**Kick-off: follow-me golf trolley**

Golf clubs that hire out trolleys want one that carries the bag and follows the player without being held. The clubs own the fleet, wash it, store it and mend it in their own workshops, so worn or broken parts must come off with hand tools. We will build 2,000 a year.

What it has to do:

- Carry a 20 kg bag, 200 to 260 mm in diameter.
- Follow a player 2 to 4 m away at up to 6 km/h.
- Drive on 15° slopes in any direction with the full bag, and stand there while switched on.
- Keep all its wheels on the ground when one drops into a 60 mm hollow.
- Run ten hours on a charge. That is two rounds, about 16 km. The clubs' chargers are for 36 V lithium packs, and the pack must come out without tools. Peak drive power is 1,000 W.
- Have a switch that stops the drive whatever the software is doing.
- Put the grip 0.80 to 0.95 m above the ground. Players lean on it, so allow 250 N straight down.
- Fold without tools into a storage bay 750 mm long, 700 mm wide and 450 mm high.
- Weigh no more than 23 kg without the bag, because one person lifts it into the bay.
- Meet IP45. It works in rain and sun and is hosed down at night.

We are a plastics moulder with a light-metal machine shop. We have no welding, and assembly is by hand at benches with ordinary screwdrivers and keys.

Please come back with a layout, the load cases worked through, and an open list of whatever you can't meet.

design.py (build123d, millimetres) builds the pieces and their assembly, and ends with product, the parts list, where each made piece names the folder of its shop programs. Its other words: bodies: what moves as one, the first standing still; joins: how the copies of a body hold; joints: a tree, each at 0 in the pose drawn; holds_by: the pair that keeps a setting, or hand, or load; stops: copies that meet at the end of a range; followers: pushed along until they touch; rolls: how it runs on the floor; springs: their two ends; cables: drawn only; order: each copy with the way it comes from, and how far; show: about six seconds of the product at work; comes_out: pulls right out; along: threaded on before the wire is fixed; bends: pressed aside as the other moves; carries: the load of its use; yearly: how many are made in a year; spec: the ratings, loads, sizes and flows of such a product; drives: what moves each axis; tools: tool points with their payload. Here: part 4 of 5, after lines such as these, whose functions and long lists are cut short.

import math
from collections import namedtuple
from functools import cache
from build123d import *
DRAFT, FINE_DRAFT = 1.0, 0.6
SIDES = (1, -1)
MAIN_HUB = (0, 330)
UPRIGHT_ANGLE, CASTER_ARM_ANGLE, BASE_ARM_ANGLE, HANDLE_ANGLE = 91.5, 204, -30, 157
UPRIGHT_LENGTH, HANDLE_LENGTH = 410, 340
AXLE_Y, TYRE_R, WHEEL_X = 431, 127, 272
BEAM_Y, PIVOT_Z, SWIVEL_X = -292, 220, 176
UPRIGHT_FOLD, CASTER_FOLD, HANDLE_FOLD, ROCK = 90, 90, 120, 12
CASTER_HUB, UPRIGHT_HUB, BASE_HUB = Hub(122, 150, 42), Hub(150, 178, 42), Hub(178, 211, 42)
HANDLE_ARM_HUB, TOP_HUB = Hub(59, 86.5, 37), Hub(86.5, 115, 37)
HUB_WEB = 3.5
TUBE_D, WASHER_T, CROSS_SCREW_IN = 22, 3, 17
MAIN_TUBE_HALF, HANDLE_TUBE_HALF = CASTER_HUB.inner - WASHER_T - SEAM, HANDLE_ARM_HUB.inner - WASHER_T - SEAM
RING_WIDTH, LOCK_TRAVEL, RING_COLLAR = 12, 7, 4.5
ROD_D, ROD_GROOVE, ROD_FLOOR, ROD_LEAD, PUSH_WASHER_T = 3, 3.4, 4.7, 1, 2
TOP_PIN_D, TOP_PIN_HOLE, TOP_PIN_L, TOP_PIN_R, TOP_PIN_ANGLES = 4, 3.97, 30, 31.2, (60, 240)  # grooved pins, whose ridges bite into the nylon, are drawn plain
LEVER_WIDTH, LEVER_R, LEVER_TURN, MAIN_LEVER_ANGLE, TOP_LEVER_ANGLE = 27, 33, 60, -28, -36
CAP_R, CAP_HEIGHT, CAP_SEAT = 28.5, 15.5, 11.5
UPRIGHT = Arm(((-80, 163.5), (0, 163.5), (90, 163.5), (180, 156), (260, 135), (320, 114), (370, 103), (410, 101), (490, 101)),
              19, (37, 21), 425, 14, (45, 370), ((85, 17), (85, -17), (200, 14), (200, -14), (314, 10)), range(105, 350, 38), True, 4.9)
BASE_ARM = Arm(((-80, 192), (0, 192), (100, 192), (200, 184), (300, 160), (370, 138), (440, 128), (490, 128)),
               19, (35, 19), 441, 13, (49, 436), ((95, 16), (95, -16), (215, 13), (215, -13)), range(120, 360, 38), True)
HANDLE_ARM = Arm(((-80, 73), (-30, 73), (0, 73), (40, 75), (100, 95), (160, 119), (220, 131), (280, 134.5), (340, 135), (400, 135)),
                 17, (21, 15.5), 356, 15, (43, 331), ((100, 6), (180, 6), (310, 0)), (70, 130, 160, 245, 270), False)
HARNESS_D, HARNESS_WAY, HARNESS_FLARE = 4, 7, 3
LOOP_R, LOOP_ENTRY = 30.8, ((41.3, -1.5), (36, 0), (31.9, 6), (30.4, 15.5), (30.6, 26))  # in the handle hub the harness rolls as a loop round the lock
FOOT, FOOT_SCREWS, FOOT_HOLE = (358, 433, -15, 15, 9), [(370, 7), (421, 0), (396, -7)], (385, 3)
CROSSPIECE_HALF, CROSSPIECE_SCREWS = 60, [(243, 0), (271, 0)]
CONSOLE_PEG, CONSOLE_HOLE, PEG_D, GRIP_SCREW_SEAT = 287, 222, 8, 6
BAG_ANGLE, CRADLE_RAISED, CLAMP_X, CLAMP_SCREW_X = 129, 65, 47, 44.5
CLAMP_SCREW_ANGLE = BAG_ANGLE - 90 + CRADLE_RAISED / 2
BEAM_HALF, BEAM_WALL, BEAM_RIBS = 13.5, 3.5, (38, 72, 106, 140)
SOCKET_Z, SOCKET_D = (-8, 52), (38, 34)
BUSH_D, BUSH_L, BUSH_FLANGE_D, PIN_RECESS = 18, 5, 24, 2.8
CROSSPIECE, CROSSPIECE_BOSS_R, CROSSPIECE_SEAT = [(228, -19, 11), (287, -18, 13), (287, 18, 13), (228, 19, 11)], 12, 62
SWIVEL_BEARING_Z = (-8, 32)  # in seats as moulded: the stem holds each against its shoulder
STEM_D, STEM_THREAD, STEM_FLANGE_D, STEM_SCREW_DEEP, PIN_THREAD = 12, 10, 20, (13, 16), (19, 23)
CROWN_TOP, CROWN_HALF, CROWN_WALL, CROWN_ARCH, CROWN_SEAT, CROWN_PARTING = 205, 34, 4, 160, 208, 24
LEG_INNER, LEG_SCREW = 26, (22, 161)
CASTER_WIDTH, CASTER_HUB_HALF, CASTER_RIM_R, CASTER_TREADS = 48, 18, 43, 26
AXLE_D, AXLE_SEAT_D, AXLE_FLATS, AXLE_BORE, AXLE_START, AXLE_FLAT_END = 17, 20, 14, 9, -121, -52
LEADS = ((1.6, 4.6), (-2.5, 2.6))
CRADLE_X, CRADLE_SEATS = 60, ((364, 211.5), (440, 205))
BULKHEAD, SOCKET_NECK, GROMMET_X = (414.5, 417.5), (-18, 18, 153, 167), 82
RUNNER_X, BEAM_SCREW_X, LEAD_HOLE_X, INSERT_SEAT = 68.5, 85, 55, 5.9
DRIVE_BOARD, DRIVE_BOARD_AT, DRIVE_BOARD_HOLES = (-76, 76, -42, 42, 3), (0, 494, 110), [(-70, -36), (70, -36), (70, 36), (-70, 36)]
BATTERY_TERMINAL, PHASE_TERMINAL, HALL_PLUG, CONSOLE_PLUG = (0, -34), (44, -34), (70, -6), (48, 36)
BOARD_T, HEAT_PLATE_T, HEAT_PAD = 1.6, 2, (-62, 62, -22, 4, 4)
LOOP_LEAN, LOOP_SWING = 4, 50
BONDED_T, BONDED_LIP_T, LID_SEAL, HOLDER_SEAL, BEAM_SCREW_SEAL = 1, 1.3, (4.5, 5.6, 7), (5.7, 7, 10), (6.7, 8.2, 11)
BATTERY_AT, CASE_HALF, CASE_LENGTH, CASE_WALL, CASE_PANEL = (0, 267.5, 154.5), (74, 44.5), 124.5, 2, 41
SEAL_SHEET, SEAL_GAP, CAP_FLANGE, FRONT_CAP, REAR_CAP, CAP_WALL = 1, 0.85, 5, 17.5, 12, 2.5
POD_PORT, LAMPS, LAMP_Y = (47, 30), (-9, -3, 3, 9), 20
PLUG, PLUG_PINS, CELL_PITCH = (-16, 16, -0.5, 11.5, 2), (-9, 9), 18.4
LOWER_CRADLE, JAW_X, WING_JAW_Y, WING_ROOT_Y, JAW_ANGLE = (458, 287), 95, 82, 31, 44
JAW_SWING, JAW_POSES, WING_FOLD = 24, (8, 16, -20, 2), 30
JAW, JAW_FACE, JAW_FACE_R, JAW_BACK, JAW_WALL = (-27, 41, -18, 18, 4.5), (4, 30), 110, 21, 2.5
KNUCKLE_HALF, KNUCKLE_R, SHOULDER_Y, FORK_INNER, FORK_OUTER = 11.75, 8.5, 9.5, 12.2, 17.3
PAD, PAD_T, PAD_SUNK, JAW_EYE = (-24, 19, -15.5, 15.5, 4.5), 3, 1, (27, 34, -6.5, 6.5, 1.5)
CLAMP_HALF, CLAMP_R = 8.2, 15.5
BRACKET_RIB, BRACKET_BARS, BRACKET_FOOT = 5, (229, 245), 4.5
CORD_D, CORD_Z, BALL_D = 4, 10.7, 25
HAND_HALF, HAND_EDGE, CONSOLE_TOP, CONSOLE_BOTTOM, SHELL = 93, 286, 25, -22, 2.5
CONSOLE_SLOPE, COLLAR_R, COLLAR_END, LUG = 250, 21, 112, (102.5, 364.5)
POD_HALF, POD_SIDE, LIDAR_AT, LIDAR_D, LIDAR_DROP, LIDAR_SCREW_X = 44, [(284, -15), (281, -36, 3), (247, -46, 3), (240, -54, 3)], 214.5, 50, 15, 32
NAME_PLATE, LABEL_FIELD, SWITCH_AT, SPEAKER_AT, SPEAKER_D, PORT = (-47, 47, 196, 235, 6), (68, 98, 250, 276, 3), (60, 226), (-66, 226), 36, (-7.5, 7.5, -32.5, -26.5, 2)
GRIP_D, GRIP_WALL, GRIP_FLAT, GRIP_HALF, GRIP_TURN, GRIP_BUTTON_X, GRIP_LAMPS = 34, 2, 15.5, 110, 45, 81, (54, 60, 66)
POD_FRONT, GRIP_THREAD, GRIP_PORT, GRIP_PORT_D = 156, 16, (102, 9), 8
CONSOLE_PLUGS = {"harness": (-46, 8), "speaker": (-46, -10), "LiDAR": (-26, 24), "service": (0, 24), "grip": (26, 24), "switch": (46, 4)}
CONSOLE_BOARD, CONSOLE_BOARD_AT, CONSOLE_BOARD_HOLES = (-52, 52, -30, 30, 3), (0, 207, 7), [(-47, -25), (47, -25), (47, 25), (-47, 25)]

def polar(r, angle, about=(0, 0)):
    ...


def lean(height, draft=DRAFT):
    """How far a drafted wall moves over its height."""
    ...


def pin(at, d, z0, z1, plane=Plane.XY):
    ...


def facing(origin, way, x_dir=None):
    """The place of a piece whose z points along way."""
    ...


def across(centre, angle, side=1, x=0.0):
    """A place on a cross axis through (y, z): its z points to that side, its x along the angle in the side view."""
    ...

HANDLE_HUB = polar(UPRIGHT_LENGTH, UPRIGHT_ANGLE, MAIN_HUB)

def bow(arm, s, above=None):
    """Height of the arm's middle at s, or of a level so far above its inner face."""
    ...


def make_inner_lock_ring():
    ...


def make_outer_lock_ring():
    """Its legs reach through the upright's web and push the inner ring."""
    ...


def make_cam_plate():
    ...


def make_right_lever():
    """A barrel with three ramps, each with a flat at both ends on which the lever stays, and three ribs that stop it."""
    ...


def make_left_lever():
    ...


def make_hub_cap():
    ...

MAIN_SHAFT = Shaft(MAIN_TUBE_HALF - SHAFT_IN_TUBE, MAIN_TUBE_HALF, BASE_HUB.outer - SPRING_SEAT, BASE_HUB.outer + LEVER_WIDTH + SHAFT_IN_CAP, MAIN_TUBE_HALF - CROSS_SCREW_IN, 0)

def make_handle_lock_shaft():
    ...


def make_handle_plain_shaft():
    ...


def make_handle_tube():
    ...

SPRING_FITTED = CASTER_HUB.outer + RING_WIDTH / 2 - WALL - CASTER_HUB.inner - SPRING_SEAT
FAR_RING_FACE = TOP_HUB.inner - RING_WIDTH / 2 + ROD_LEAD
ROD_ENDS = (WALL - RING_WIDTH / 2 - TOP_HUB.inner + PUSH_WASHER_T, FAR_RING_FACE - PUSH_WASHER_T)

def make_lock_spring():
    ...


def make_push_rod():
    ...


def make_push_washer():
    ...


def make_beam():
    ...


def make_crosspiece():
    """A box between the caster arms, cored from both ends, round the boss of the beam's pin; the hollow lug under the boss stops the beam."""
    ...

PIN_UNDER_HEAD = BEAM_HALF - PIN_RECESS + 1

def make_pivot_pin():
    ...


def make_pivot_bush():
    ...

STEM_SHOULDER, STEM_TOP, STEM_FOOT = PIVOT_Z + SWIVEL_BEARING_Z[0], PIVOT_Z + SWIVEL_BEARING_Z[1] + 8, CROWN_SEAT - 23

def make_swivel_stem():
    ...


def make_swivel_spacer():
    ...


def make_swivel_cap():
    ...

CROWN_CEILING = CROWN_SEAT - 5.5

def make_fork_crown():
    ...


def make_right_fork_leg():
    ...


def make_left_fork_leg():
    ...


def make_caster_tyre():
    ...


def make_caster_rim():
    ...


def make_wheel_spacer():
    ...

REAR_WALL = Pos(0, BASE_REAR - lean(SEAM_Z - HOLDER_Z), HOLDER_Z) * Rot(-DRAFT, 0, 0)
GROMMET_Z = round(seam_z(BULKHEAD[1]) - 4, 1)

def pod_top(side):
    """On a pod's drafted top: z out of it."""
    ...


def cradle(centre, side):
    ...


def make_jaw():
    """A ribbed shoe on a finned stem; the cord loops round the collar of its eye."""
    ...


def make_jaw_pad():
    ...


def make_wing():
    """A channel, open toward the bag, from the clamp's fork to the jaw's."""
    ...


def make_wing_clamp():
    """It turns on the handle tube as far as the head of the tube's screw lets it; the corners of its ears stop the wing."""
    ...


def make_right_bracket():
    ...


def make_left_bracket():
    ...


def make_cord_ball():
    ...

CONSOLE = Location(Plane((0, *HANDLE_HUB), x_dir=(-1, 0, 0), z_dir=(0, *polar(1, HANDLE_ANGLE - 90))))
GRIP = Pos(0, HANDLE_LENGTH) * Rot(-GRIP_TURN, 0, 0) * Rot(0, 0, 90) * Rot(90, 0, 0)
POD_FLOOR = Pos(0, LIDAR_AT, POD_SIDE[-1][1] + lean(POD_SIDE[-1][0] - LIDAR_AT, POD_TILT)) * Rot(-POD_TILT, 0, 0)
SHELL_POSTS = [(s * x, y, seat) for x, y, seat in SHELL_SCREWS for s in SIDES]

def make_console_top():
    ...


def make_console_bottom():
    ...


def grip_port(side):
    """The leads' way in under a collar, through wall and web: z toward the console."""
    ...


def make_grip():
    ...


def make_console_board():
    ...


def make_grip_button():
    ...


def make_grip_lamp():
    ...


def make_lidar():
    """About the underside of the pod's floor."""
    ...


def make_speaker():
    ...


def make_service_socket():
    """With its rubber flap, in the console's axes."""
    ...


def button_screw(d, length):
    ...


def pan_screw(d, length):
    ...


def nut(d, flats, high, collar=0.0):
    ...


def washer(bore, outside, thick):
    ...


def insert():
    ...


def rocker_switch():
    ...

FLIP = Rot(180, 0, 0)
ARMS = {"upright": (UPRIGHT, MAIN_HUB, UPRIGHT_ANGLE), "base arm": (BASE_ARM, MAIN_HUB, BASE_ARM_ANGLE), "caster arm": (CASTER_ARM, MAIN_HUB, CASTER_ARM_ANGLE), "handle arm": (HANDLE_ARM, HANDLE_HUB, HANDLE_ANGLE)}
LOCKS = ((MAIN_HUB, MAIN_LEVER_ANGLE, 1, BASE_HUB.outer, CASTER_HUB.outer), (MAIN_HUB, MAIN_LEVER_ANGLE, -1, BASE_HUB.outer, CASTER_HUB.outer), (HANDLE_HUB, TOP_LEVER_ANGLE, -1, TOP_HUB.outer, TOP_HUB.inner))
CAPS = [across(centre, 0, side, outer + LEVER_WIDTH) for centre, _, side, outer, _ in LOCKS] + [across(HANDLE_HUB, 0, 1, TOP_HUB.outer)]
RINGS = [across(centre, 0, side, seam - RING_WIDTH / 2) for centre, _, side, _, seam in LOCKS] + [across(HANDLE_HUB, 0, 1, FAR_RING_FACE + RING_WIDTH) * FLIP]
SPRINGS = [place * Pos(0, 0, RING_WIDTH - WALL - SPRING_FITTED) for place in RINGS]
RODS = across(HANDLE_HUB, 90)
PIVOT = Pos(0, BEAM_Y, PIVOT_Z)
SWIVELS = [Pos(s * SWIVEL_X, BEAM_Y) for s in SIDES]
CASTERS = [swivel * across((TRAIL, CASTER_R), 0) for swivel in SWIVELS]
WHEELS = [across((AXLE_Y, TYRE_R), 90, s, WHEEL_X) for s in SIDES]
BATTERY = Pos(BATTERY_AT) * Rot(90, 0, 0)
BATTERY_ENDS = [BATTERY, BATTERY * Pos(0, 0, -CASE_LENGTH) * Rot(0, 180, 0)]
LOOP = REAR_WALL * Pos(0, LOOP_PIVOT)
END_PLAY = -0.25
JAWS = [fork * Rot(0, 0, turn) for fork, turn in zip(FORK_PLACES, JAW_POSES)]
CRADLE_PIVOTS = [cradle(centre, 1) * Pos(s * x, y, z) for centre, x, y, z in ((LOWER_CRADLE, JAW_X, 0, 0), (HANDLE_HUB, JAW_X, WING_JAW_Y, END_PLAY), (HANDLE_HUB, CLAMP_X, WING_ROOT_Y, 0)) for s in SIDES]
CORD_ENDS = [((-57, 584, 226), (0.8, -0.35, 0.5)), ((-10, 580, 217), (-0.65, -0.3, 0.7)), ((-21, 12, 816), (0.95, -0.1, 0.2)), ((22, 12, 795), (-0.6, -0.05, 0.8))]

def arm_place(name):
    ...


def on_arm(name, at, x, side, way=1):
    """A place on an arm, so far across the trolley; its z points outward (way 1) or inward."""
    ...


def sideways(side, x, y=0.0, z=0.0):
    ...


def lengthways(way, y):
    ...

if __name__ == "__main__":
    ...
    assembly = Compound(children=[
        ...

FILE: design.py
        *[across(HANDLE_HUB, a, -1, TOP_HUB.outer - HUB_WEB - TOP_PIN_L) * Pos(TOP_PIN_R, 0) * pin((0, 0), TOP_PIN_D, 0, TOP_PIN_L) for a in TOP_PIN_ANGLES],  # Handle stop pin
        *[Pos(s * MAIN_SHAFT.screw, MAIN_HUB[0], MAIN_HUB[1] + TUBE_D / 2) * button_screw(5, 20) for s in SIDES],  # Main tube screw
        across(HANDLE_HUB, CLAMP_SCREW_ANGLE) * make_handle_tube(),  # Handle tube-1
        across(HANDLE_HUB, 90, 1) * make_handle_plain_shaft(),  # Handle plain shaft-1
        across(HANDLE_HUB, 90, -1) * make_handle_lock_shaft(),  # Handle lock shaft-1
        *[across(HANDLE_HUB, CLAMP_SCREW_ANGLE, s, CLAMP_SCREW_X) * sideways(1, TUBE_D / 2) * button_screw(5, 20) for s in SIDES],  # Handle tube screw
        *[across(HANDLE_HUB, 0, s, CLAMP_X + CLAMP_HALF) * washer(22.4, 29, 0.6) for s in SIDES],  # Clamp wave washer
        *[across(centre, 0, s, x) * washer(17, 30, WASHER_T) for centre, x in ((MAIN_HUB, MAIN_TUBE_HALF), (HANDLE_HUB, HANDLE_TUBE_HALF)) for s in SIDES],  # Hub washer
        *[place * make_lock_spring() for place in SPRINGS],  # Lock spring
        *[place * make_inner_lock_ring() for place in RINGS],  # Inner lock ring
        *[RODS * Pos(0, s * (ROD_FLOOR + ROD_D / 2)) * make_push_rod() for s in SIDES],  # Push rod
        *[RODS * Pos(0, 0, z) * make_push_washer() for z in (ROD_ENDS[1], ROD_ENDS[0] - PUSH_WASHER_T)],  # Push washer
        *[across(MAIN_HUB, 0, s, BASE_HUB.inner - RING_WIDTH / 2) * make_outer_lock_ring() for s in SIDES],  # Outer lock ring
        *[across(centre, angle, side, outer) * make_cam_plate() for centre, angle, side, outer, _ in LOCKS],  # Cam plate
        across(MAIN_HUB, MAIN_LEVER_ANGLE, 1, BASE_HUB.outer) * make_right_lever(),  # Right lever-1
        *[across(centre, angle, 1, -outer) * make_left_lever() for centre, angle, _, outer, _ in LOCKS[1:]],  # Left lever
        *[cap * make_hub_cap() for cap in CAPS],  # Hub cap
        *[cap * Pos(0, 0, CAP_SEAT) * button_screw(6, 16) for cap in CAPS],  # Hub cap screw

        PIVOT * make_crosspiece(),  # Crosspiece-1
        *[on_arm("caster arm", at, CROSSPIECE_HALF + 8, s) * pan_screw(5.5, 32) for s in SIDES for at in CROSSPIECE_SCREWS],  # Crosspiece screw
        PIVOT * make_beam(),  # Beam-1
        *[PIVOT * lengthways(way, y) * make_pivot_bush() for way, y in ((-1, PIN_RECESS - BEAM_HALF), (1, BEAM_HALF - 0.7))],  # Pivot bush
        PIVOT * lengthways(1, -PIN_UNDER_HEAD) * Rot(0, 0, 90) * make_pivot_pin(),  # Pivot pin-1
        PIVOT * lengthways(1, CROSSPIECE_SEAT) * washer(8.4, 18, 3),  # Pivot washer-1
        PIVOT * lengthways(1, CROSSPIECE_SEAT + 3) * button_screw(8, 20),  # Pivot screw-1
        *[swivel * Pos(0, 0, PIVOT_Z + z) * washer(STEM_D, 17.1, 8) for swivel in SWIVELS for z in SWIVEL_BEARING_Z],  # Swivel bearing inner
        *[swivel * Pos(0, 0, PIVOT_Z + z) * washer(17.1, 28, 8) for swivel in SWIVELS for z in SWIVEL_BEARING_Z],  # Swivel bearing outer
        *[swivel * Pos(0, 0, PIVOT_Z) * make_swivel_spacer() for swivel in SWIVELS],  # Swivel spacer
        *[swivel * make_swivel_stem() for swivel in SWIVELS],  # Swivel stem
        *[swivel * Pos(0, 0, STEM_TOP) * washer(8.4, 16, 1.6) for swivel in SWIVELS],  # Stem washer
        *[swivel * Pos(0, 0, STEM_TOP + 1.6) * button_screw(6, 12) for swivel in SWIVELS],  # Stem screw
        *[swivel * Pos(0, 0, CROWN_CEILING - lean(LEG_SCREW[0] + 6, FINE_DRAFT)) * FLIP * nut(10, 16, 11.4, 3) for swivel in SWIVELS],  # Stem nut
        *[swivel * Pos(0, 0, PIVOT_Z + SOCKET_Z[1]) * make_swivel_cap() for swivel in SWIVELS],  # Swivel cap
        *[swivel * make_fork_crown() for swivel in SWIVELS],  # Fork crown
        *[swivel * make_right_fork_leg() for swivel in SWIVELS],  # Right fork leg
        *[swivel * make_left_fork_leg() for swivel in SWIVELS],  # Left fork leg
        *[swivel * sideways(s, s * (CROWN_HALF - 1.2), *LEG_SCREW) * button_screw(4, 12) for swivel in SWIVELS for s in SIDES],  # Leg screw
        *[swivel * sideways(-s, s * LEG_INNER, *LEG_SCREW) * nut(4, 7, 5, 1.8) for swivel in SWIVELS for s in SIDES],  # Leg nut
        *[caster * make_caster_rim() for caster in CASTERS],  # Caster rim
        *[caster * make_caster_tyre() for caster in CASTERS],  # Caster tyre
        *[caster * Pos(0, 0, z) * washer(8, 12.5, 7) for caster in CASTERS for z in (CASTER_HUB_HALF - 7, -CASTER_HUB_HALF)],  # Caster bearing inner
        *[caster * Pos(0, 0, z) * washer(12.5, 22, 7) for caster in CASTERS for z in (CASTER_HUB_HALF - 7, -CASTER_HUB_HALF)],  # Caster bearing outer
        *[caster * make_wheel_spacer() for caster in CASTERS],  # Wheel spacer
        *[caster * Pos(0, 0, CROWN_HALF - 0.5) * washer(8.4, 16, 1.6) for caster in CASTERS],  # Caster washer
        *[caster * Pos(0, 0, CROWN_HALF + 1.1) * button_screw(8, 75) for caster in CASTERS],  # Caster bolt
        *[caster * Pos(0, 0, -LEG_INNER - 2.5) * FLIP * nut(8, 13, 9.2, 2.4) for caster in CASTERS],  # Caster nut

        Pos() * make_right_bracket(),  # Right bracket-1
        Pos() * make_left_bracket(),  # Left bracket-1
        *[Pos(s * CRADLE_X, y, z) * insert() for y, z in CRADLE_SEATS for s in SIDES],  # Bracket insert
        *[Pos(s * CRADLE_X, y, z + BRACKET_FOOT) * button_screw(5, 12) for y, z in CRADLE_SEATS for s in SIDES],  # Bracket screw
        *[cradle(HANDLE_HUB, s) * make_wing_clamp() for s in SIDES],  # Wing clamp
        *[cradle(HANDLE_HUB, s) * Pos(0, 0, s * END_PLAY) * make_wing() for s in SIDES],  # Wing
        *[jaw * make_jaw() for jaw in JAWS],  # Jaw
        *[jaw * make_jaw_pad() for jaw in JAWS],  # Jaw pad
        *[pivot * Pos(0, 0, FORK_OUTER) * button_screw(4, 40) for pivot in CRADLE_PIVOTS],  # Cradle screw
        *[pivot * Pos(0, 0, FORK_INNER - 0.6) * washer(4.3, 9, 0.5) for pivot in CRADLE_PIVOTS],  # Cradle wave washer
        *[pivot * Pos(0, 0, -FORK_OUTER) * FLIP * nut(4, 7, 5, 1.8) for pivot in CRADLE_PIVOTS],  # Cradle nut
        *[facing(at, way) * make_cord_ball() for at, way in CORD_ENDS],  # Cord ball

        CONSOLE * make_console_top(),  # Console top-1
        CONSOLE * make_console_bottom(),  # Console bottom-1
        *[CONSOLE * Pos(x, y, seat) * FLIP * pan_screw(2.9, 13) for x, y, seat in SHELL_POSTS],  # Console screw
        *[CONSOLE * Pos(s * LUG[0], LUG[1], 3) * pan_screw(2.9, 9.5) for s in SIDES],  # Collar screw
        CONSOLE * Pos(CONSOLE_BOARD_AT) * make_console_board(),  # Console board-1
        *[CONSOLE * Pos(CONSOLE_BOARD_AT) * Pos(at) * FLIP * pan_screw(2.9, 9.5) for at in CONSOLE_BOARD_HOLES],  # Console board screw
        CONSOLE * POD_FLOOR * make_lidar(),  # LiDAR-1
        *[CONSOLE * POD_FLOOR * Pos(s * LIDAR_SCREW_X, 0) * FLIP * pan_screw(3, 8) for s in SIDES],  # LiDAR screw
        CONSOLE * Pos(*SPEAKER_AT, CONSOLE_BOTTOM + SHELL) * make_speaker(),  # Speaker-1
        CONSOLE * Pos(*SWITCH_AT, CONSOLE_BOTTOM + 4) * FLIP * rocker_switch(),  # Power switch-1
        CONSOLE * make_service_socket(),  # Service socket-1
        CONSOLE * GRIP * make_grip(),  # Grip-1
        *[CONSOLE * GRIP * Pos(0, GRIP_FLAT, s * GRIP_BUTTON_X) * Rot(-90, 0, 0) * make_grip_button() for s in SIDES],  # Grip button

        *[CONSOLE * GRIP * Pos(0, GRIP_FLAT, -x) * Rot(-90, 0, 0) * make_grip_lamp() for x in GRIP_LAMPS],  # Grip lamp
        *[CONSOLE * GRIP * grip_port(s) * Pos(0, 0, 3.5) * washer(6, GRIP_PORT_D + 0.3, 14) for s in SIDES],  # Grip sleeve
        *[on_arm("handle arm", (HANDLE_LENGTH, 0), bow(HANDLE_ARM, HANDLE_LENGTH, GRIP_SCREW_SEAT), s) * button_screw(5, 35) for s in SIDES],  # Grip screw
    ])


def copies(name, *numbers):
    return [f"{name}-{k}" for k in numbers]


def run(name, first, last):
    return copies(name, *range(first, last + 1))


def each(number, *names):
    return [f"{name}-{number}" for name in names]


def made(material, finish, *names, **words):
    return {name: {"folder": name.lower().replace(" ", "_"), "material": material, "finish": finish, **words} for name in names}


def bought(article, *names, **words):
    return {name: {"bought": article, **words} for name in names}


def stainless(article, *names):
    return bought(article, *names, finish="stainless steel")


def bonded_seal(size, name):
    article = f"bonded seal {size[0]} x {size[2]} x {BONDED_T}"
    grams = round((size[2] ** 2 - size[1] ** 2) * BONDED_T / 160, 2)
    return bought(article, f"{name} ring", material="stainless steel 304", finish="stainless steel", grams=grams) | bought(article, f"{name} lip", material="rubber NBR", finish="black rubber", grams=0.02)


def with_gasket(article, name, grams):
    return bought(article, name, material="PA6", finish="black plastic", grams=grams) | bought(article, f"{name} gasket", material="foam", finish="black rubber", grams=0.05)


def spot(place, *point):
    return [round(v, 3) for v in (place * Pos(*point)).position]


def heading(place, *way):
    return [round(v, 5) for v in (place * Pos(*way)).position - place.position]


def put(what, way=None, travel=40, **words):
    step = {"put": [what] if isinstance(what, str) else what, **words}
    return step | {"from": [round(v, 5) for v in way], "travel": travel} if way else step


def group(name, *steps):
    return {"group": name, "steps": list(steps)}


def hinge(name, on, moves, place, axis, limits=None, **words):
    return {"name": name, "type": "hinge", "on": on, "moves": moves, "at": spot(place, 0, 0, 0), "axis": list(axis), **({"range": list(limits)} if limits else {}), **words}


X, Y, Z, DOWN, FRONT = (1, 0, 0), (0, 1, 0), (0, 0, 1), (0, 0, -1), (0, -1, 0)
HANDS = ((1, "Right", 1), (2, "Left", -1))
CONSOLE_UP, CONSOLE_DOWN = heading(CONSOLE, 0, 0, 1), heading(CONSOLE, 0, 0, -1)
LEVERS = (("right", "Right lever-1", "base", "caster frame"), ("left", "Left lever-1", "base", "caster frame"), ("handle", "Left lever-2", "upright", "handle"))
UNLOCKED = {"right lever": LEVER_TURN, "left lever": LEVER_TURN}
MOTOR = "frameless brushless outrunner motor 122 x 30, 27 slots and 30 poles, 36 V 500 W peak, with three Hall sensors and thermistor"
FORKS = ("Right bracket-1", "Left bracket-1", "Wing-1", "Wing-2")


def arm_copies(name):
    count = len(ARMS[name][0].screws)
    return [*each(1, *(f"{hand} {name}{panel}" for _, hand, _ in HANDS for panel in ("", " panel"))), *run(f"{name.capitalize()} panel screw", 1, 2 * count)]


def close_arm(name, k, hand, side):
    count = len(ARMS[name][0].screws)
    return [put(f"{hand} {name} panel-1", (side, 0, 0)), put(run(f"{name.capitalize()} panel screw", count * (k - 1) + 1, count * k), (-side, 0, 0), 20)]


def bearing(name, k):
    return each(k, f"{name} bearing inner", f"{name} bearing outer")


def wheel_steps(k, side):
    out, back = (side, 0, 0), (-side, 0, 0)
    return [group(f"drum {k}", put(f"Motor drum-{k}"), put(bearing("Motor", 2 * k), back, 60)),
            group(f"cover {k}", put(f"Motor cover-{k}"), put(f"Axle seal-{k}", out), put(bearing("Motor", 2 * k - 1), out), put(f"Cover seal-{k}", out, 10)),
            group(f"rim {k}", put(f"Inner rim-{k}"), put(f"Drive tyre-{k}", out, 90), put(f"Outer rim-{k}", out, 60), put(run("Rim screw", 10 * k - 9, 10 * k), back, 55), put(f"Wheel badge-{k}", out, 10)),
            group(f"wheel {k}", put(f"Motor axle-{k}"), put(f"Lead seal-{k}", back, 15), put(f"Lead grommet-{k}", heading(WHEELS[k - 1], *X), 15), put(each(k, "Stator", "Magnet ring"), out, 60), put(f"@drum {k}", out, 70), put(f"@cover {k}", back, 110), put(run("Cover screw", 5 * k - 4, 5 * k), back, 20),
                  put(f"@rim {k}", out, 80), put(run("Drum screw", 5 * k - 4, 5 * k), back, 35))]


def caster_steps(k):
    left = (-1, 0, 0)
    return [group(f"caster wheel {k}", put(each(k, "Caster rim", "Caster tyre")), put(bearing("Caster", 2 * k - 1), X, 20), put(f"Wheel spacer-{k}", left), put(bearing("Caster", 2 * k), left, 20)),
            group(f"legs {k}", put(f"Right fork leg-{k}"), put(f"@caster wheel {k}", left, 20), put(f"Left fork leg-{k}", left, 20), put(f"Caster washer-{k}", X, 10), put(f"Caster bolt-{k}", X, 80), put(f"Caster nut-{k}", left, 15)),
            group(f"caster {k}", put(f"Fork crown-{k}"), put(f"Swivel stem-{k}", Z), put(f"Stem nut-{k}", DOWN, 25), put(f"@legs {k}", (0, *polar(1, -60)), 60),
                  *(step for n, side in ((2 * k - 1, 1), (2 * k, -1)) for step in (put(f"Leg screw-{n}", (side, 0, 0), 15), put(f"Leg nut-{n}", (-side, 0, 0), 10))))]


def seal_steps(name, way, travel):
    return [put(each(k, f"{name} ring", f"{name} lip"), way, travel) for k in (1, 2)]


def pivot_steps(n, what):
    """A jaw or wing goes into its fork with the wave washer, and the screw through both."""
    pivot, side = CRADLE_PIVOTS[n - 1], SIDES[(n - 1) % 2]
    return [put(what, heading(pivot, *polar(1, 90 + side * JAW_ANGLE * (n < 5)), 0), 45), put(f"Cradle wave washer-{n}", heading(pivot, side, 0, 0), 25),
            put(f"Cradle screw-{n}", heading(pivot, *Z), 45), put(f"Cradle nut-{n}", heading(pivot, *DOWN), 10)]


def cable(d, finish, *stations):
    """stations: (body, point, point, ...) along the cable's way."""
    way = [(body, Vector(point)) for body, *points in stations for point in points]
    ahead = [(b[1] - a[1]).normalized() for a, b in zip(way, way[1:])]
    turns = [(a + b).normalized() for a, b in zip(ahead[:1] + ahead, ahead + ahead[-1:])]
    return {"d": d, "finish": finish, "through": [[body, [round(v, 2) for v in point], [round(v, 3) for v in turn]] for (body, point), turn in zip(way, turns)]}


def spots(place, *points):
    return [spot(place, *point) for point in points]


def in_arm(name, *rows):
    """Points (s, level above the inner face) in the right arm's trough."""
    return [spot(arm_place(name), s, 0, bow(ARMS[name][0], s, level)) for s, level in rows]


def in_hub(centre, *rows):
    return [(x, *polar(r, angle, centre)) for r, angle, x in rows]


def on_drive_board(at, side=1, *above):
    return spots(Pos(DRIVE_BOARD_AT) * Pos(side * at[0], at[1], BOARD_T), *above)


def on_console_board(plug, *above):
    return spots(CONSOLE * Pos(CONSOLE_BOARD_AT) * Pos(*CONSOLE_PLUGS[plug], BOARD_T), *above)


def harness():
    return cable(HARNESS_D, "black rubber",
                 ("base", *on_drive_board(CONSOLE_PLUG, 1, (0, 0, 0), (2, -3, 18)), (70, 490, 152), (GROMMET_X, 435, GROMMET_Z), (GROMMET_X, 410, GROMMET_Z), (GROMMET_X, 385, 161), (88, 350, 146),
                  *spots(arm_place("base arm"), (*FOOT_HOLE, 108), (*FOOT_HOLE, 121), (381, 1, 133), (368, -2.5, 142)), *in_arm("base arm", *((s, 13) for s in reversed(BASE_ARM.ribs)), (60, 12)),
                  *in_hub(MAIN_HUB, (45, -30, 192), (35, -24, 187), (33.7, 0, 190), (33.7, 30, 198))),
                 ("upright", *in_hub(MAIN_HUB, (33.7, 62, 184), (33.7, 80, 172), (34, 87, 162), (42, 91.5, 158)), *in_arm("upright", (56, 10), *((s, 13) for s in UPRIGHT.ribs), (360, 12)),
                  *in_hub(HANDLE_HUB, *((r, UPRIGHT_ANGLE + 180 - a, 103) for r, a in LOOP_ENTRY), *((LOOP_R, a, 103) for a in (235, 215, 195)))),
                 ("handle", *in_hub(HANDLE_HUB, *((LOOP_R, a, 103) for a in (175, 155, 135, 121)), *((LOOP_R, 121 - math.degrees(out / LOOP_R), x) for x, out in (polar(13, a, (90, 0)) for a in range(30, 181, 30))),
                                    *((r, HANDLE_ANGLE - a, 77) for r, a in reversed(LOOP_ENTRY))),
                  *in_arm("handle arm", *((s, 11) for s in (52, 70, 100, 130, 160, 190)), (210, 9.5), (220, 2)),
                  *spots(CONSOLE, (-116, CONSOLE_HOLE, 0), (-100, 220, 4), (-70, 216, 17)), *on_console_board("harness", (-6, 0, 9), (0, 0, 0))))


def motor_leads(k, side):
    """The phases and, beside them, the Hall sensors' and thermistor's wires."""
    leads = []
    for (up, d), finish, plug, turn in zip(LEADS, ("black rubber", "grey rubber"), (PHASE_TERMINAL, HALL_PLUG), (-15.5, -10.5)):
        z = TYRE_R + up
        way = [*spots(WHEELS[k - 1], (33, 0, turn), (14, 0, turn), (up + 3.5, 0, turn - 2), (up, 0, turn - 14), (up, 0, -60), (up, 0, AXLE_START - 5)),
               (side * 85, AXLE_Y, z), (side * 63, AXLE_Y + 3, z), (side * LEAD_HOLE_X, AXLE_Y + 12, z), (side * 51, AXLE_Y + 21, z + 6)]
        leads.append(cable(d, finish, ("base", *way, *on_drive_board(plug, side, (0, -2, 20), (0, 0, 10), (0, 0, 0)))))
    return leads


def battery_leads(side, finish):
    x, rear = side * PLUG_PINS[1], BATTERY_ENDS[1] * Pos(0, 0, REAR_CAP)
    return [cable(3.7, finish, ("base", *spots(rear, (-x, 5.5, 20), (-x, 5.5, 32)), (side * 6, 454, 147), *on_drive_board(BATTERY_TERMINAL, 1, (side * 3.6, 0, 16), (side * 3.6, 0, 0)))),
            cable(3.7, finish, ("battery", *spots(rear, (-x, 5.5, -11.5), (-x, 5.5, -14)))),
            *(cable(1.4, finish, ("battery", *spots(BATTERY, (x / 3 + 3.5 * s * (s < 0) + s * POD_PORT[0], 3, POD_PORT[1]), (x / 3 + s * 44, -1, 18), (x / 3 + s * 40, 0, -4)))) for s in SIDES),
            cable(1.2, finish, ("battery", *spots(BATTERY, (x, LAMP_Y, FRONT_CAP - 5.5), (x, LAMP_Y - 1, 4), (x, LAMP_Y - 2, -4))))]


def console_leads():
    def lead(d, plug, shift, *way):
        return cable(d, "grey rubber", ("handle", *on_console_board(plug, (0, shift, 0), (0, shift + 1, 8)), *spots(CONSOLE, *way)))

    def into_grip(side, shift, *ends):
        return [(CONSOLE_PLUGS["grip"][0] + side * 9, 239 + shift, 17), (side * 55, 242 + shift, 16), (side * 88, 258 + shift, 8), (side * 100, 295, 5 + shift),
                *(spot(GRIP * grip_port(side), shift / 2, 0, z) for z in (24, 17, 4)), *(spot(GRIP, *end) for end in ends)]

    return [lead(2.4, "LiDAR", 0, (-22, 244, 12), (-12, 246, 0), spot(POD_FLOOR, -8, 18, SHELL + 18)), lead(2.4, "service", 0, (0, 248, 12), (0, 256, -14), (0, 268, -29)),
            *(lead(1.2, "speaker", s, (-58, 205 + s, 12), (-64, 220 + 2 * s, -2), (SPEAKER_AT[0], SPEAKER_AT[1] + 4 * s, CONSOLE_BOTTOM + SHELL + 11)) for s in SIDES),
            *(lead(1.2, "switch", s, (56, 218 + s, 14), (SWITCH_AT[0] + 3.5 * s, SWITCH_AT[1], -1)) for s in SIDES),
            *(lead(1, "grip", 2 * s, *into_grip(side, s, (-4, 8 + s, side * (GRIP_PORT[0] - 4)), (-4, 7 + s, side * 91), (2 * s, GRIP_FLAT - 8, side * GRIP_BUTTON_X))) for side in SIDES for s in SIDES),
            *(lead(1.4, "grip", 0, *into_grip(-1, 2 * k - 2, (-5, 7, 6 - GRIP_PORT[0]), (-9, 4 + k, -GRIP_BUTTON_X), (0, GRIP_FLAT - 6, -x))) for k, x in enumerate(GRIP_LAMPS))]


def bungee(n, body):
    """A loop from the ball round the collar of the jaw's eye and back; its knot in the ball isn't drawn"""
    ball, out = CORD_ENDS[n - 1]
    jaw, y = JAWS[n - 1], JAW_BACK + 3.5
    strands = []
    for s in SIDES:
        lug, shift = spots(jaw, (70, y + 24, s * 9), (58, y + 4, s * CORD_Z), (JAW[1] + 2, y, s * CORD_Z), (JAW_EYE[0], y, s * CORD_Z)), Vector(heading(jaw, 0, 0, s))
        mouth = Vector(ball) + Vector(out) * 26 + shift * 2
        strands.append([(body, Vector(ball) - Vector(out) * 9 + shift * 3, Vector(ball) + shift * 2, mouth, (mouth + Vector(lug[0])) / 2 + Vector(0, 0, 14) + shift * 2), (f"jaw {n}", *lug)])
    return cable(CORD_D, "black rubber", *strands[0], (f"jaw {n}", spot(jaw, JAW_EYE[0] - 4.4, y, 0)), *((name, *reversed(points)) for name, *points in reversed(strands[1])))


def lever_steps(k, lever, side):
    out = (side, 0, 0)
    return [put(f"Cam plate-{k}", out, 65), put(lever, out, 45), put(f"Hub cap-{k}", out, 15), put(f"Hub cap screw-{k}", out, 25)]


product = {
    "name": "Folding follow-me golf trolley",
    "yearly": 2000,
    # The catalogue's screws are plain; each one that goes into a metal thread without a lock nut has a locking patch
    "pieces": {
        **made("PA6-GF30", "black plastic", *(f"{hand} {name}" for name in (*ARMS, "lever", "fork leg", "bracket") for _, hand, _ in HANDS), "Tub", "Axle housing", "Loop holder", "Hub cap",
               "Crosspiece", "Beam", "Fork crown", "Outer rim", "Inner rim", "Wing clamp", "Wing", "Jaw"),
        **made("ASA", "#a9aaa8 plastic", *(f"{hand} {name} panel" for name in ARMS for _, hand, _ in HANDS)),
        **made("ASA", "#f47a20 plastic", "Wheel badge", "Battery handle"),
        **made("ASA", "black plastic", "Swivel cap"),
        **made("PC-ABS", "black plastic", "Lid", "Cowl", "Console top", "Console bottom"),
        **made("PC-ABS V0", "black plastic", "Front cap", "Rear cap"),
        **made("acetal (POM)", "white plastic", "Cam plate"),
        **made("TPE", "#f47a20 plastic", "Jaw pad"),
        **made("rubber NR", "black rubber", "Drive tyre"),
        **made("foam", "black rubber", "Lid gasket"),
        **made("silicone", "#f47a20 plastic", "Battery seal"),
        **made("zinc", "zinc", "Inner lock ring", "Outer lock ring"),
        **made("aluminium A380", "black paint", "Motor drum", "Motor cover"),
        **made("aluminium 6063-T6", "black paint", "Main tube", "Handle tube", "Grip", "Battery case"),
        **made("aluminium 6061-T6", "aluminium", "Axle beam", "Wheel spacer", "Swivel spacer"),
        **made("aluminium 5052-H32", "aluminium", "Heat plate"),
        **made("stainless steel 303", "stainless steel", "Pivot pin", "Swivel stem", "Motor axle"),
        **made("stainless steel 304", "stainless steel", "Push rod", "Push washer"),
        **made("aluminium 7075-T6", "aluminium", "Main shaft", "Handle plain shaft", "Handle lock shaft"),
        **made("aluminium 6061-T6", "black paint", "Foot loop"),
        **made("spring steel", "steel", "Lock spring"),
        **made("stainless spring steel 301", "stainless steel", "Detent spring", flexible=True),
        **made("FR4", "green", "Drive board", "Console board"),
        **bought("TAPPING 2.9x6.5", "Detent screw"),
        **bought("TAPPING 2.9x9.5", *(f"{name.capitalize()} panel screw" for name in ARMS), "Drive board screw", "Console board screw", "Collar screw"),
        **bought("TAPPING 2.9x13", "Console screw"),
        **bought("TAPPING 3.5x9.5", "Battery handle screw"),
        **bought("TAPPING 3.5x16", "Case screw", "Rim screw"),
        **bought("TAPPING 4.2x16", "Lid screw", "Housing screw"),
        **bought("TAPPING 4.2x22", "Drum screw"),
        **bought("TAPPING 5.5x22", "Base arm screw"),
        **bought("TAPPING 5.5x32", "Crosspiece screw"),
        **bought("ISO7045 M3x8", "LiDAR screw"),
        **stainless("ISO7380 M4x8", "Cover screw"),
        **stainless("ISO7380 M4x12", "Leg screw"),
        **stainless("ISO7380 M4x40", "Cradle screw"),
        **stainless("ISO7380 M5x12", "Bracket screw"),
        **stainless("ISO7380 M5x16", "Holder screw"),
        **stainless("ISO7380 M5x30", "Loop screw"),
        **stainless("ISO7380 M5x20", "Main tube screw", "Handle tube screw"),
        **stainless("ISO7380 M5x35", "Grip screw"),
        **stainless("ISO7380 M6x12", "Axle beam screw", "Stem screw"),
        **stainless("ISO7380 M6x16", "Hub cap screw"),
        **stainless("ISO7380 M8x20", "Pivot screw"),
        **stainless("ISO7380 M8x75", "Caster bolt"),
        **stainless("ISO4026 M8x12", "Axle set screw"),
        **stainless("ISO10511 M4", "Leg nut", "Cradle nut"),
        **stainless("ISO7040 M5", "Holder nut", "Loop nut"),
        **stainless("ISO7040 M10", "Stem nut"),
        **stainless("ISO7040 M8", "Caster nut"),
        **stainless("ISO7089 M8", "Stem washer", "Caster washer"),
        **bought("thick washer 8.4 x 18 x 3", "Pivot washer", material="stainless steel 304", grams=5),
        **stainless("ISO7089 M16", "Hub washer"),
        **bought("wave spring washer 4.3 x 9, 0.5 fitted, 1 free, 60 N", "Cradle wave washer", material="stainless spring steel 301", grams=0.1),
        **bought("wave spring washer 5.3 x 10, 0.5 fitted, 1.2 free, 120 N", "Loop wave washer", material="stainless spring steel 301", grams=0.1),
        **bought("hardened dowel pin 5 x 28, ISO 8734 C1", "Stop pin", material="stainless steel 420", finish="stainless steel", grams=4.3),
        **bought("grooved pin 4 x 30, ISO 8740, hardened", "Handle stop pin", material="stainless steel 420", finish="stainless steel", grams=2.9),
        **bought("INSERT M5x8", "Bracket insert"),
        **bought("BEARING 608", "Caster bearing inner", "Caster bearing outer"),
        **bought("BEARING 6001", "Swivel bearing inner", "Swivel bearing outer"),
        **bought("BEARING 6003", "Motor bearing inner", "Motor bearing outer"),
        **bought("SWITCH rocker", "Power switch"),
        **with_gasket("sealed rocker switch 21 x 15, IP65, 250 V 6 A, snap-in, with closed-cell EPDM panel gasket", "Battery switch", 4),
        **bought("flanged plain bush 16 x 18 x 5", "Pivot bush", material="acetal (POM)", finish="grey plastic", grams=1),
        **bought("shaft seal 17 x 28 x 6", "Axle seal", material="rubber NBR", finish="black rubber", grams=5),
        **bought(MOTOR, "Stator", finish="copper", grams=1270),
        **bought(MOTOR, "Magnet ring", finish="steel", grams=440),
        **bought("wave spring washer 22.4 x 29, 0.6 fitted, 1.6 free, 120 N", "Clamp wave washer", material="stainless spring steel 301", grams=1),
        **bought("caster wheel 6 x 2", "Caster rim", material="PP", finish="black plastic", grams=70),
        **bought("caster wheel 6 x 2", "Caster tyre", material="rubber", finish="black rubber", grams=290),
        **bought("lithium-ion pack 10S4P 18650, 36 V 10 Ah, with protection board, 30 A fuse and thermistor", "Cell pack", finish="blue plastic", grams=1950),
        **with_gasket("sealed battery receptacle, 2 poles, 40 A, snap-in, with closed-cell EPDM panel gasket", "Battery plug", 12),
        **bought("battery contact block, 2 pins, 40 A, moulded in a sealing body", "Battery socket", material="TPE", finish="black rubber", grams=22),
        **with_gasket("charging socket 42 V 3 A, snap-in, with sealing cap and closed-cell EPDM panel gasket", "Charge socket", 6),
        **bought("O-ring 3.5 x 1.5", "Battery handle seal", material="rubber NBR", finish="black rubber", grams=0.04),
        **bought("charge indicator, four LEDs, 36 V", "Charge lamps", finish="white plastic", grams=2),
        **bought("thermal gap pad 124 x 26 x 4.5", "Heat pad", material="silicone", finish="blue plastic", grams=35),
        **bought("two-hole sealing plug for a 9 mm bore, with a 15 x 18 head", "Lead seal", material="rubber EPDM", finish="black rubber", grams=1),
        **bought("slot grommet 14 x 8", "Lead grommet", material="silicone", finish="black rubber", grams=0.2),
        **bonded_seal(LID_SEAL, "Lid seal"), **bonded_seal(HOLDER_SEAL, "Holder seal"), **bonded_seal(BEAM_SCREW_SEAL, "Beam screw seal"),
        **bought("O-ring 32 x 2.5", "Beam seal", material="rubber NBR", finish="black rubber", grams=0.6),
        **bought("O-ring 121 x 1.5", "Cover seal", material="rubber NBR", finish="black rubber", grams=0.8),
        **bought("silicone sleeve 6 x 8.3, 14 long", "Grip sleeve", material="silicone", finish="black rubber", grams=0.4),
        **bought("cable grommet for 4 mm", "Harness grommet", material="rubber EPDM", finish="black rubber", grams=1),
        **bought("ball of a 4 mm ball bungee", "Cord ball", material="PP", finish="black plastic", grams=6),
        **bought("scanning LiDAR 360 degrees, 12 m, 5 V 0.4 A", "LiDAR", finish="black plastic", grams=90,
                 threads=[{"male": False, "d": 3, "pitch": 0.5, "from": [s * LIDAR_SCREW_X, 0, SHELL], "to": [s * LIDAR_SCREW_X, 0, SHELL + 7]} for s in SIDES]),
        **bought("waterproof speaker 36 mm, 8 ohm 2 W, with adhesive gasket", "Speaker", finish="black plastic", grams=14),
        **bought("USB-C panel socket with rubber flap", "Service socket", material="TPE", finish="black rubber", grams=4),
        **bought("sealed snap-in push button 10 mm, 24 V 50 mA", "Grip button", material="PA6", finish="grey plastic", grams=2),
        **bought("snap-in panel LED 3 mm with twin lead, 20 mA", "Grip lamp", material="PC", finish="white plastic", grams=0.2),
    },
    "bodies": {
        "base": ["Tub-1"],
        "upright": [*arm_copies("upright"), *each(1, "Handle tube", "Handle plain shaft", "Handle lock shaft"), *copies("Handle tube screw", 1, 2), *copies("Hub washer", 3, 4), *copies("Hub cap", 3, 4), *copies("Hub cap screw", 3, 4),
                    *copies("Clamp wave washer", 1, 2), *copies("Handle stop pin", 1, 2)],
        "handle": [*arm_copies("handle arm"), *each(1, "Console top", "Console bottom", "Console board", "LiDAR", "Speaker", "Power switch", "Service socket", "Grip"), *run("Console screw", 1, len(SHELL_POSTS)),
                   *run("Console board screw", 1, 4), *run("Grip lamp", 1, 3), *(c for k in (1, 2) for c in each(k, "Collar screw", "LiDAR screw", "Grip button", "Grip sleeve", "Grip screw"))],
        "caster frame": [*arm_copies("caster arm"), *each(1, "Crosspiece", "Pivot pin", "Pivot washer", "Pivot screw"), *run("Crosspiece screw", 1, 4)],
        "beam": ["Beam-1", *copies("Pivot bush", 1, 2), *run("Swivel bearing outer", 1, 4), *copies("Swivel cap", 1, 2)],
        "battery": [*each(1, "Battery case", "Front cap", "Rear cap", "Battery handle", "Cell pack", "Charge lamps", "Charge socket", "Battery switch", "Battery plug"), *copies("Battery seal", 1, 2),
                    *run("Case screw", 1, 12), *copies("Battery handle screw", 1, 2), *copies("Battery handle seal", 1, 2), *each(1, "Charge socket gasket", "Battery switch gasket", "Battery plug gasket")],
        "foot loop": ["Foot loop-1"],
        **{f"{hand.lower()} wheel": [*each(k, "Motor drum", "Motor cover", "Cover seal", "Magnet ring", "Axle seal", "Outer rim", "Inner rim", "Drive tyre", "Wheel badge"), *run("Motor bearing outer", 2 * k - 1, 2 * k),
                                     *run("Cover screw", 5 * k - 4, 5 * k), *run("Drum screw", 5 * k - 4, 5 * k), *run("Rim screw", 10 * k - 9, 10 * k)] for k, hand, _ in HANDS},
        **{f"{hand.lower()} fork": [*each(k, "Fork crown", "Right fork leg", "Left fork leg", "Swivel stem", "Stem washer", "Stem screw", "Stem nut", "Swivel spacer", "Wheel spacer", "Caster washer", "Caster bolt", "Caster nut"),
                                    *(c for n in (2 * k - 1, 2 * k) for c in each(n, "Swivel bearing inner", "Caster bearing inner", "Leg screw", "Leg nut"))] for k, hand, _ in HANDS},
        **{f"{hand.lower()} caster": [*each(k, "Caster rim", "Caster tyre"), *run("Caster bearing outer", 2 * k - 1, 2 * k)] for k, hand, _ in HANDS},
        **{f"{hand.lower()} clamp": [f"Wing clamp-{k}", f"Cord ball-{k + 2}", *each(k + 4, "Cradle screw", "Cradle wave washer", "Cradle nut")] for k, hand, _ in HANDS},
        **{f"{hand.lower()} wing": [f"Wing-{k}", *each(k + 2, "Cradle screw", "Cradle wave washer", "Cradle nut")] for k, hand, _ in HANDS},
        **{f"{hand.lower()} outer ring": [f"Outer lock ring-{k}"] for k, hand, _ in HANDS},
        **{f"jaw {n}": each(n, "Jaw", "Jaw pad") for n in range(1, 5)},
        **{f"{name} {part}": held for k, (name, lever, _, _) in enumerate(LEVERS, 1) for part, held in (("lever", [lever]), ("cam", [f"Cam plate-{k}"]), ("inner ring", each(k, "Inner lock ring", "Lock spring")))},
        "handle rods": [*copies("Push rod", 1, 2), *copies("Push washer", 1, 2)],
        "handle far ring": each(4, "Inner lock ring", "Lock spring"),
    },
    "joins": [
        *([f"Stop pin-{k}", f"Main shaft-{k}", "press"] for k in (1, 2)),
        *([f"Handle stop pin-{k}", "Left upright-1", "press"] for k in (1, 2)),
        *([f"Grip sleeve-{k}", "Grip-1", "press"] for k in (1, 2)),
        *([f"Beam seal-{k}", "Axle beam-1", "press"] for k in (1, 2)),
        *([f"Pivot bush-{k}", "Beam-1", "press"] for k in (1, 2)),
        *([f"Swivel cap-{k}", "Beam-1", "press"] for k in (1, 2)),
        *([f"Swivel bearing outer-{n}", "Beam-1", "press"] for n in range(1, 5)),
        *([f"Caster bearing outer-{n}", f"Caster rim-{(n + 1) // 2}", "press"] for n in range(1, 5)),
        *([f"Motor bearing inner-{n}", f"Motor axle-{(n + 1) // 2}", "press"] for n in range(1, 5)),
        *([f"Motor bearing outer-{n}", f"Motor {'cover' if n % 2 else 'drum'}-{(n + 1) // 2}", "press"] for n in range(1, 5)),
        *([*each(k, a, b), how] for k in (1, 2) for a, b, how in (("Stator", "Motor axle", "press"), ("Magnet ring", "Motor drum", "glue"), ("Axle seal", "Motor cover", "press"), ("Lead seal", "Motor axle", "press"),
                                                                   ("Lead grommet", "Motor axle", "press"), ("Wheel badge", "Outer rim", "press"))),
        *([*each(n, "Jaw pad", "Jaw"), "glue"] for n in range(1, 5)),
        *([f"Bracket insert-{n}", "Cowl-1" if n < 3 else "Lid-1", "press"] for n in range(1, 5)),
        ["Heat pad-1", "Heat plate-1", "glue"], ["Charge lamps-1", "Front cap-1", "glue"], ["Charge socket-1", "Front cap-1", "snap"], ["Battery switch-1", "Front cap-1", "snap"], ["Battery plug-1", "Rear cap-1", "snap"],
        ["Speaker-1", "Console bottom-1", "glue"], ["Power switch-1", "Console bottom-1", "snap"], ["Service socket-1", "Console bottom-1", "press"],
        *([copy, "Grip-1", "snap"] for copy in (*copies("Grip button", 1, 2), *run("Grip lamp", 1, 3))),
    ],
    "joints": [
        *(hinge(f"{hand.lower()} wheel", "base", f"{hand.lower()} wheel", WHEELS[k - 1], X) for k, hand, _ in HANDS),
        hinge("upright fold", "base", "upright", across(MAIN_HUB, 0), X, (-UPRIGHT_FOLD, 0), after=UNLOCKED, holds_by=["Outer lock ring-1", "Right base arm-1"]),
        hinge("caster fold", "base", "caster frame", across(MAIN_HUB, 0), X, (0, CASTER_FOLD), after=UNLOCKED, lifted=True, holds_by=["Inner lock ring-1", "Right upright-1"]),
        hinge("handle fold", "upright", "handle", across(HANDLE_HUB, 0), X, (0, HANDLE_FOLD), after={"handle lever": LEVER_TURN}, holds_by=["Inner lock ring-3", "Left upright-1"]),
        hinge("beam rock", "caster frame", "beam", PIVOT, Y, (-ROCK, ROCK), holds_by="load", lifted=True),
        *(hinge(f"{hand.lower()} swivel", "beam", f"{hand.lower()} fork", SWIVELS[k - 1] * Pos(0, 0, PIVOT_Z), Z) for k, hand, _ in HANDS),
        *(hinge(f"{hand.lower()} caster", f"{hand.lower()} fork", f"{hand.lower()} caster", CASTERS[k - 1], X) for k, hand, _ in HANDS),
        *(hinge(f"{name} lever", on, f"{name} lever", across(centre, 0, side, outer), X, (0, LEVER_TURN), holds_by=[lever, f"Cam plate-{k}"])
          for k, ((name, lever, on, _), (centre, _, side, outer, _)) in enumerate(zip(LEVERS, LOCKS), 1)),
        *({"name": f"{name} {part}", "type": "slide", "on": on, "moves": f"{name} {part}", "at": spot(across(centre, 0, side, seam), 0, 0, 0), "axis": [-side, 0, 0], "range": [0, LOCK_TRAVEL]}
          for (name, _, outer, inner), (centre, _, side, _, seam) in zip(LEVERS, LOCKS) for part, on in (("cam", outer), ("outer ring", "upright"), ("inner ring", inner)) if name != "handle" or part != "outer ring"),
        *({"name": name, "type": "slide", "on": "upright", "moves": name, "at": spot(RODS, 0, 0, FAR_RING_FACE), "axis": list(X), "range": [0, LOCK_TRAVEL]} for name in ("handle rods", "handle far ring")),
        *(hinge(f"{hand.lower()} clamp", "upright", f"{hand.lower()} clamp", across(HANDLE_HUB, 0, side, CLAMP_X), X, (-CRADLE_RAISED, 0), holds_by=each(k, "Clamp wave washer", "Wing clamp")) for k, hand, side in HANDS),
        *(hinge(f"{hand.lower()} wing", f"{hand.lower()} clamp", f"{hand.lower()} wing", CRADLE_PIVOTS[k + 3], heading(cradle(HANDLE_HUB, side), *Z), (0, WING_FOLD), holds_by=[f"Cradle wave washer-{k + 4}", f"Wing-{k}"]) for k, hand, side in HANDS),
        *(hinge(f"jaw {n}", on, f"jaw {n}", CRADLE_PIVOTS[n - 1], heading(JAWS[n - 1], *Z), [s * JAW_SWING - JAW_POSES[n - 1] for s in (-1, 1)], holds_by=each(n, "Cradle wave washer", "Jaw"))
          for n, on in enumerate(("base", "base", "right wing", "left wing"), 1)),
        hinge("foot loop", "base", "foot loop", LOOP, (-1, 0, 0), (0, LOOP_SWING), holds_by=["Loop wave washer-1", "Foot loop-1"]),
        {"name": "battery", "type": "slide", "on": "base", "moves": "battery", "at": list(BATTERY_AT), "axis": list(FRONT), "range": [0, 160], "comes_out": True, "holds_by": ["Detent spring-1", "Rear cap-1"]},
    ],
    "stops": [
        *({"joint": "upright fold", "at": at, "between": ["Right upright-1", "Right base arm-1"]} for at in (-UPRIGHT_FOLD, 0)),
        *({"joint": "caster fold", "at": at, "between": ["Right caster arm-1", "Stop pin-1"]} for at in (0, CASTER_FOLD)),
        *({"joint": "handle fold", "at": at, "between": ["Left handle arm-1", "Handle stop pin-1"]} for at in (0, HANDLE_FOLD)),
        *({"joint": "beam rock", "at": s * ROCK, "between": ["Beam-1", "Crosspiece-1"]} for s in SIDES),
        *({"joint": f"{name} lever", "at": at, "between": [lever, hub]} for (name, lever, _, _), hub in zip(LEVERS, ("Right base arm-1", "Left base arm-1", "Left upright-1")) for at in (0, LEVER_TURN)),
        *({"joint": f"{hand.lower()} clamp", "at": at, "between": each(k, "Wing clamp", "Handle tube screw")} for k, hand, _ in HANDS for at in (-CRADLE_RAISED, 0)),
        *({"joint": f"{hand.lower()} wing", "at": at, "between": each(k, "Wing", "Wing clamp")} for k, hand, _ in HANDS for at in (0, WING_FOLD)),
        *({"joint": f"jaw {n}", "at": s * JAW_SWING - JAW_POSES[n - 1], "between": [f"Jaw-{n}", fork]} for n, fork in enumerate(FORKS, 1) for s in SIDES),
        *({"joint": "foot loop", "at": at, "between": ["Foot loop-1", "Loop holder-1"]} for at in (0, LOOP_SWING)),
        {"joint": "battery", "at": 0, "between": ["Rear cap-1", "Tub-1"]},
    ],
    "followers": [
        *({"joint": f"{name} cam", "between": [f"Cam plate-{k}", lever], "toward": -1} for k, (name, lever, _, _) in enumerate(LEVERS, 1)),
        *({"joint": f"{hand.lower()} outer ring", "between": each(k, "Outer lock ring", "Cam plate"), "toward": -1} for k, hand, _ in HANDS),
        *({"joint": f"{name} inner ring", "between": each(k, "Inner lock ring", "Outer lock ring" if k < 3 else "Cam plate"), "toward": -1} for k, (name, *_) in enumerate(LEVERS, 1)),
        {"joint": "handle rods", "between": ["Push washer-2", "Inner lock ring-3"], "toward": -1},
        {"joint": "handle far ring", "between": ["Inner lock ring-4", "Push washer-1"], "toward": -1},
    ],
    "springs": [{"copy": f"Lock spring-{k}", "from": [seat, spot(place, 0, 0, 0)], "to": [moves, spot(place, 0, 0, SPRING_FITTED)]}
                for k, (place, (seat, moves)) in enumerate(zip(SPRINGS, [*((seat, f"{name} inner ring") for name, _, _, seat in LEVERS), ("upright", "handle far ring")]), 1)],
    "bends": [["Detent spring-1", "Rear cap-1"]],
    # Supply: 36 V from the battery, 28 A at the motors' peak, through its protection board, 40 A contacts, two 4 mm2 leads and the 30 A 58 V fuse on the drive board.
    # The battery's rocker switch carries only the signal that lets the protection board's transistors conduct.
    # 12 V 1 A from the drive board's converter: gate drivers and, by the five-core harness (12 V, ground, serial pair, switched 12 V back), the console board.
    # 5 V on each board: Hall sensors below; LiDAR, amplifier and navigation above. 3.3 V on each board: processors, inertial sensor, GPS.
    # Each motor: a bridge of six MOSFETs, 14 A peak; two leads through the hollow axle carry three 1 mm2 phases in PTFE, and the Hall sensors and thermistor.
    # There is no brake: the bridges hold the wheels. LiDAR, speaker, service socket, grip buttons and lamps each have a plug on the console board.
    # The LiDAR's lead ends in a four-pin JST PH plug (2 mm pitch) and the service socket's in a four-pin JST ZH (1.5 mm), so neither mates with the other's socket.
    # The power switch under the console breaks the console's 12 V; without that voltage on the fifth core a logic gate shuts the gate drivers off, whatever the processor does.
    "cables": [harness(), *(lead for k, _, side in HANDS for lead in motor_leads(k, side)), *battery_leads(1, "red rubber"), *battery_leads(-1, "black rubber"), *console_leads(),
               *(bungee(n, body) for n, body in enumerate(("base", "base", "right clamp", "left clamp"), 1))],
    "drives": [{"joint": f"{hand.lower()} wheel", "by": each(k, "Stator", "Magnet ring"), "rated": 12, "peak": 24, "speed": 1200} for k, hand, _ in HANDS],

    "rolls": {"along": list(FRONT), "wheels": [[f"{hand.lower()} {wheel}", f"{tyre}-{k}"] for wheel, tyre in (("wheel", "Drive tyre"), ("caster", "Caster tyre")) for k, hand, _ in HANDS]},
    "tools": [{"on": "Lid-1", "at": [0, *LOWER_CRADLE], "payload_kg": 20}],
    "carries": [{"on": run("Jaw pad", 1, 4), "newtons": 200}],
    "order": [
        *(step for k, _, side in HANDS for step in wheel_steps(k, side)),
        *(step for k in (1, 2) for step in caster_steps(k)),
        *(group(f"jaw {n}", put(f"Jaw-{n}"), put(f"Jaw pad-{n}", heading(JAWS[n - 1], 0, 1, 0), 20)) for n in range(1, 5)),
        *(group(f"wing {k}", put(f"Wing clamp-{k}"), *pivot_steps(k + 4, f"Wing-{k}"), *pivot_steps(k + 2, f"@jaw {k + 2}")) for k in (1, 2)),
        *(group(f"bracket {k}", put(f"{hand} bracket-1"), *pivot_steps(k, f"@jaw {k}")) for k, hand, _ in HANDS),
        group("front axle", put("Beam-1"), put("Pivot bush-1", FRONT, 15), put("Pivot bush-2", Y, 15),
              *(step for k in (1, 2) for step in (put(bearing("Swivel", 2 * k - 1), DOWN, 15), put(f"Swivel spacer-{k}", Z, 55), put(bearing("Swivel", 2 * k), Z, 25), put(f"@caster {k}", DOWN, 60),
                                                  put(f"Stem washer-{k}", Z, 20), put(f"Stem screw-{k}", Z, 30), put(f"Swivel cap-{k}", Z, 10))),
              put("Pivot pin-1", FRONT, 90), put("Crosspiece-1", Y, 60), put("Pivot washer-1", Y, 25), put("Pivot screw-1", Y, 35)),
        group("grip", put("Grip-1"), put([*copies("Grip button", 1, 2), *run("Grip lamp", 1, 3)], heading(CONSOLE * GRIP, 0, 1, 0), 15), put(copies("Grip sleeve", 1, 2), heading(CONSOLE, *FRONT), 20)),
        group("console top", put("Console top-1"), put("Console board-1", CONSOLE_DOWN), put(run("Console board screw", 1, 4), CONSOLE_DOWN, 25)),
        group("console", put("Console bottom-1"), put("LiDAR-1", Z, 70), put(copies("LiDAR screw", 1, 2), DOWN, 15), put("Speaker-1", CONSOLE_UP, 25), put("Power switch-1", CONSOLE_DOWN, 25),
              put("Service socket-1", heading(CONSOLE, 0, 1, 0), 20), put("@grip", CONSOLE_UP), put("@console top", CONSOLE_UP), put(run("Console screw", 1, len(SHELL_POSTS)), CONSOLE_DOWN), put(copies("Collar screw", 1, 2), CONSOLE_UP, 15)),
        *(group(f"{name} {k}", put(f"{hand} {name}-1"), *close_arm(name, k, hand, side)) for name in ("handle arm", "upright", "base arm") for k, hand, side in HANDS),
        group("handle", put("Handle tube-1"),
              *(step for k, _, side in HANDS for step in (put(f"Handle {'plain' if side > 0 else 'lock'} shaft-1", (side, 0, 0)), put(f"Handle tube screw-{k}", (0, *polar(1, CLAMP_SCREW_ANGLE)), 25),
                                                         *(put(what, (side, 0, 0), 120) for what in (f"@wing {k}", f"Clamp wave washer-{k}", f"Hub washer-{k + 2}")))),
              put(copies("Push rod", 1, 2), X, 215), put("@handle arm 1", X, 75), put("@console", (-1, 0, 0), 20), put("Grip screw-1", X, 50), put("@handle arm 2", (-1, 0, 0), 100), put("Grip screw-2", (-1, 0, 0), 50),
              put("Push washer-2", (-1, 0, 0), 70), put("Lock spring-3", (-1, 0, 0), 90), put("Inner lock ring-3", (-1, 0, 0), 80), *(put(what, X, 50) for what in ("Push washer-1", "Inner lock ring-4", "Lock spring-4"))),
        group("front cap", put("Front cap-1"), put(copies("Battery handle seal", 1, 2), FRONT, 10), put("Battery handle-1", FRONT, 15), put(copies("Battery handle screw", 1, 2), Y, 55), put("Charge lamps-1", Y, 25),
              *(put(each(1, name, f"{name} gasket"), heading(BATTERY * pod_top(1), 0, 0, 1), 25) for name in ("Charge socket", "Battery switch"))),
        group("rear cap", put("Rear cap-1"), put(each(1, "Battery plug", "Battery plug gasket"), Y, 15)),
        group("battery", put("Battery case-1"), put("Cell pack-1", FRONT, 130), put("Battery seal-1", FRONT, 10), put("@front cap", FRONT, 10), put(run("Case screw", 1, 6), FRONT, 30),
              put("Battery seal-2", Y, 10), put("@rear cap", Y, 10), put(run("Case screw", 7, 12), Y, 25)),
        group("foot loop", put("Loop holder-1"), put("Foot loop-1", heading(LOOP * Rot(-LOOP_LEAN, 0, 0), 0, 0, 1)), put(copies("Loop wave washer", 1, 2), heading(LOOP * Rot(-25, 0, 0), 0, 0, 1)),
              *(step for k, _, side in HANDS for step in (put(f"Loop screw-{k}", (side, 0, 0)), put(f"Loop nut-{k}", (-side, 0, 0), 10)))),
        group("lid", put("Lid-1"), put(copies("Bracket insert", 3, 4), Z, 15)),
        group("cowl", put("Cowl-1"), put(copies("Bracket insert", 1, 2), Z, 15)),
        group("tub", put("Tub-1"), put("Axle beam-1", X, 345), *seal_steps("Beam screw seal", DOWN, 20), put(copies("Axle beam screw", 1, 2), DOWN, 30), *seal_steps("Holder seal", heading(REAR_WALL, *Z), 25),
              put("@foot loop", heading(REAR_WALL, 0, 1, 0), 20), put(copies("Holder screw", 1, 2), heading(REAR_WALL, 0, 1, 0)), put(copies("Holder nut", 1, 2), heading(REAR_WALL, *FRONT), 12),
              put("Detent spring-1", Z, 80), put(copies("Detent screw", 1, 2), Z, 80), put("Heat plate-1", Z, 80), put("Heat pad-1", Z, 80),
              put("Drive board-1", Z, 80), put(run("Drive board screw", 1, 4), Z, 80), put(each(1, "Battery socket", "Harness grommet"), Z, 25),
              *(step for k, _, side in HANDS for step in (put(f"Beam seal-{k}", (side, 0, 0), 105), put(f"Axle housing-{k}", (side, 0, 0), 110), put(run("Housing screw", 2 * k - 1, 2 * k), (side, 0, 0), 25)))),
        *(group(f"shaft {k}", put(f"Main shaft-{k}"), put(f"Stop pin-{k}", Y, 30), put(f"Hub washer-{k}", (-side, 0, 0))) for k, _, side in HANDS),
        put("Main tube-1"),
        *(step for k, _, side in HANDS for step in (put(f"@shaft {k}", (side, 0, 0)), put(f"Main tube screw-{k}", Z, 35))),
        put("Right caster arm-1", X, 135), put("@front axle", (-1, 0, 0), 10), put("Left caster arm-1", (-1, 0, 0), 135),
        *(step for k, hand, side in HANDS for step in (put(run("Crosspiece screw", 2 * k - 1, 2 * k), (side, 0, 0), 45), *close_arm("caster arm", k, hand, side),
                                                       put(f"Lock spring-{k}", (side, 0, 0), 125), put(f"Inner lock ring-{k}", (side, 0, 0), 110))),
        group("lock upright", put("@upright 2"), put(copies("Handle stop pin", 1, 2), X, 35)),
        put("@upright 1", X, 105), put("@handle", (-1, 0, 0), 45), put("@lock upright", (-1, 0, 0), 105),
        *(put(f"Outer lock ring-{k}", (side, 0, 0), 100) for k, _, side in HANDS),
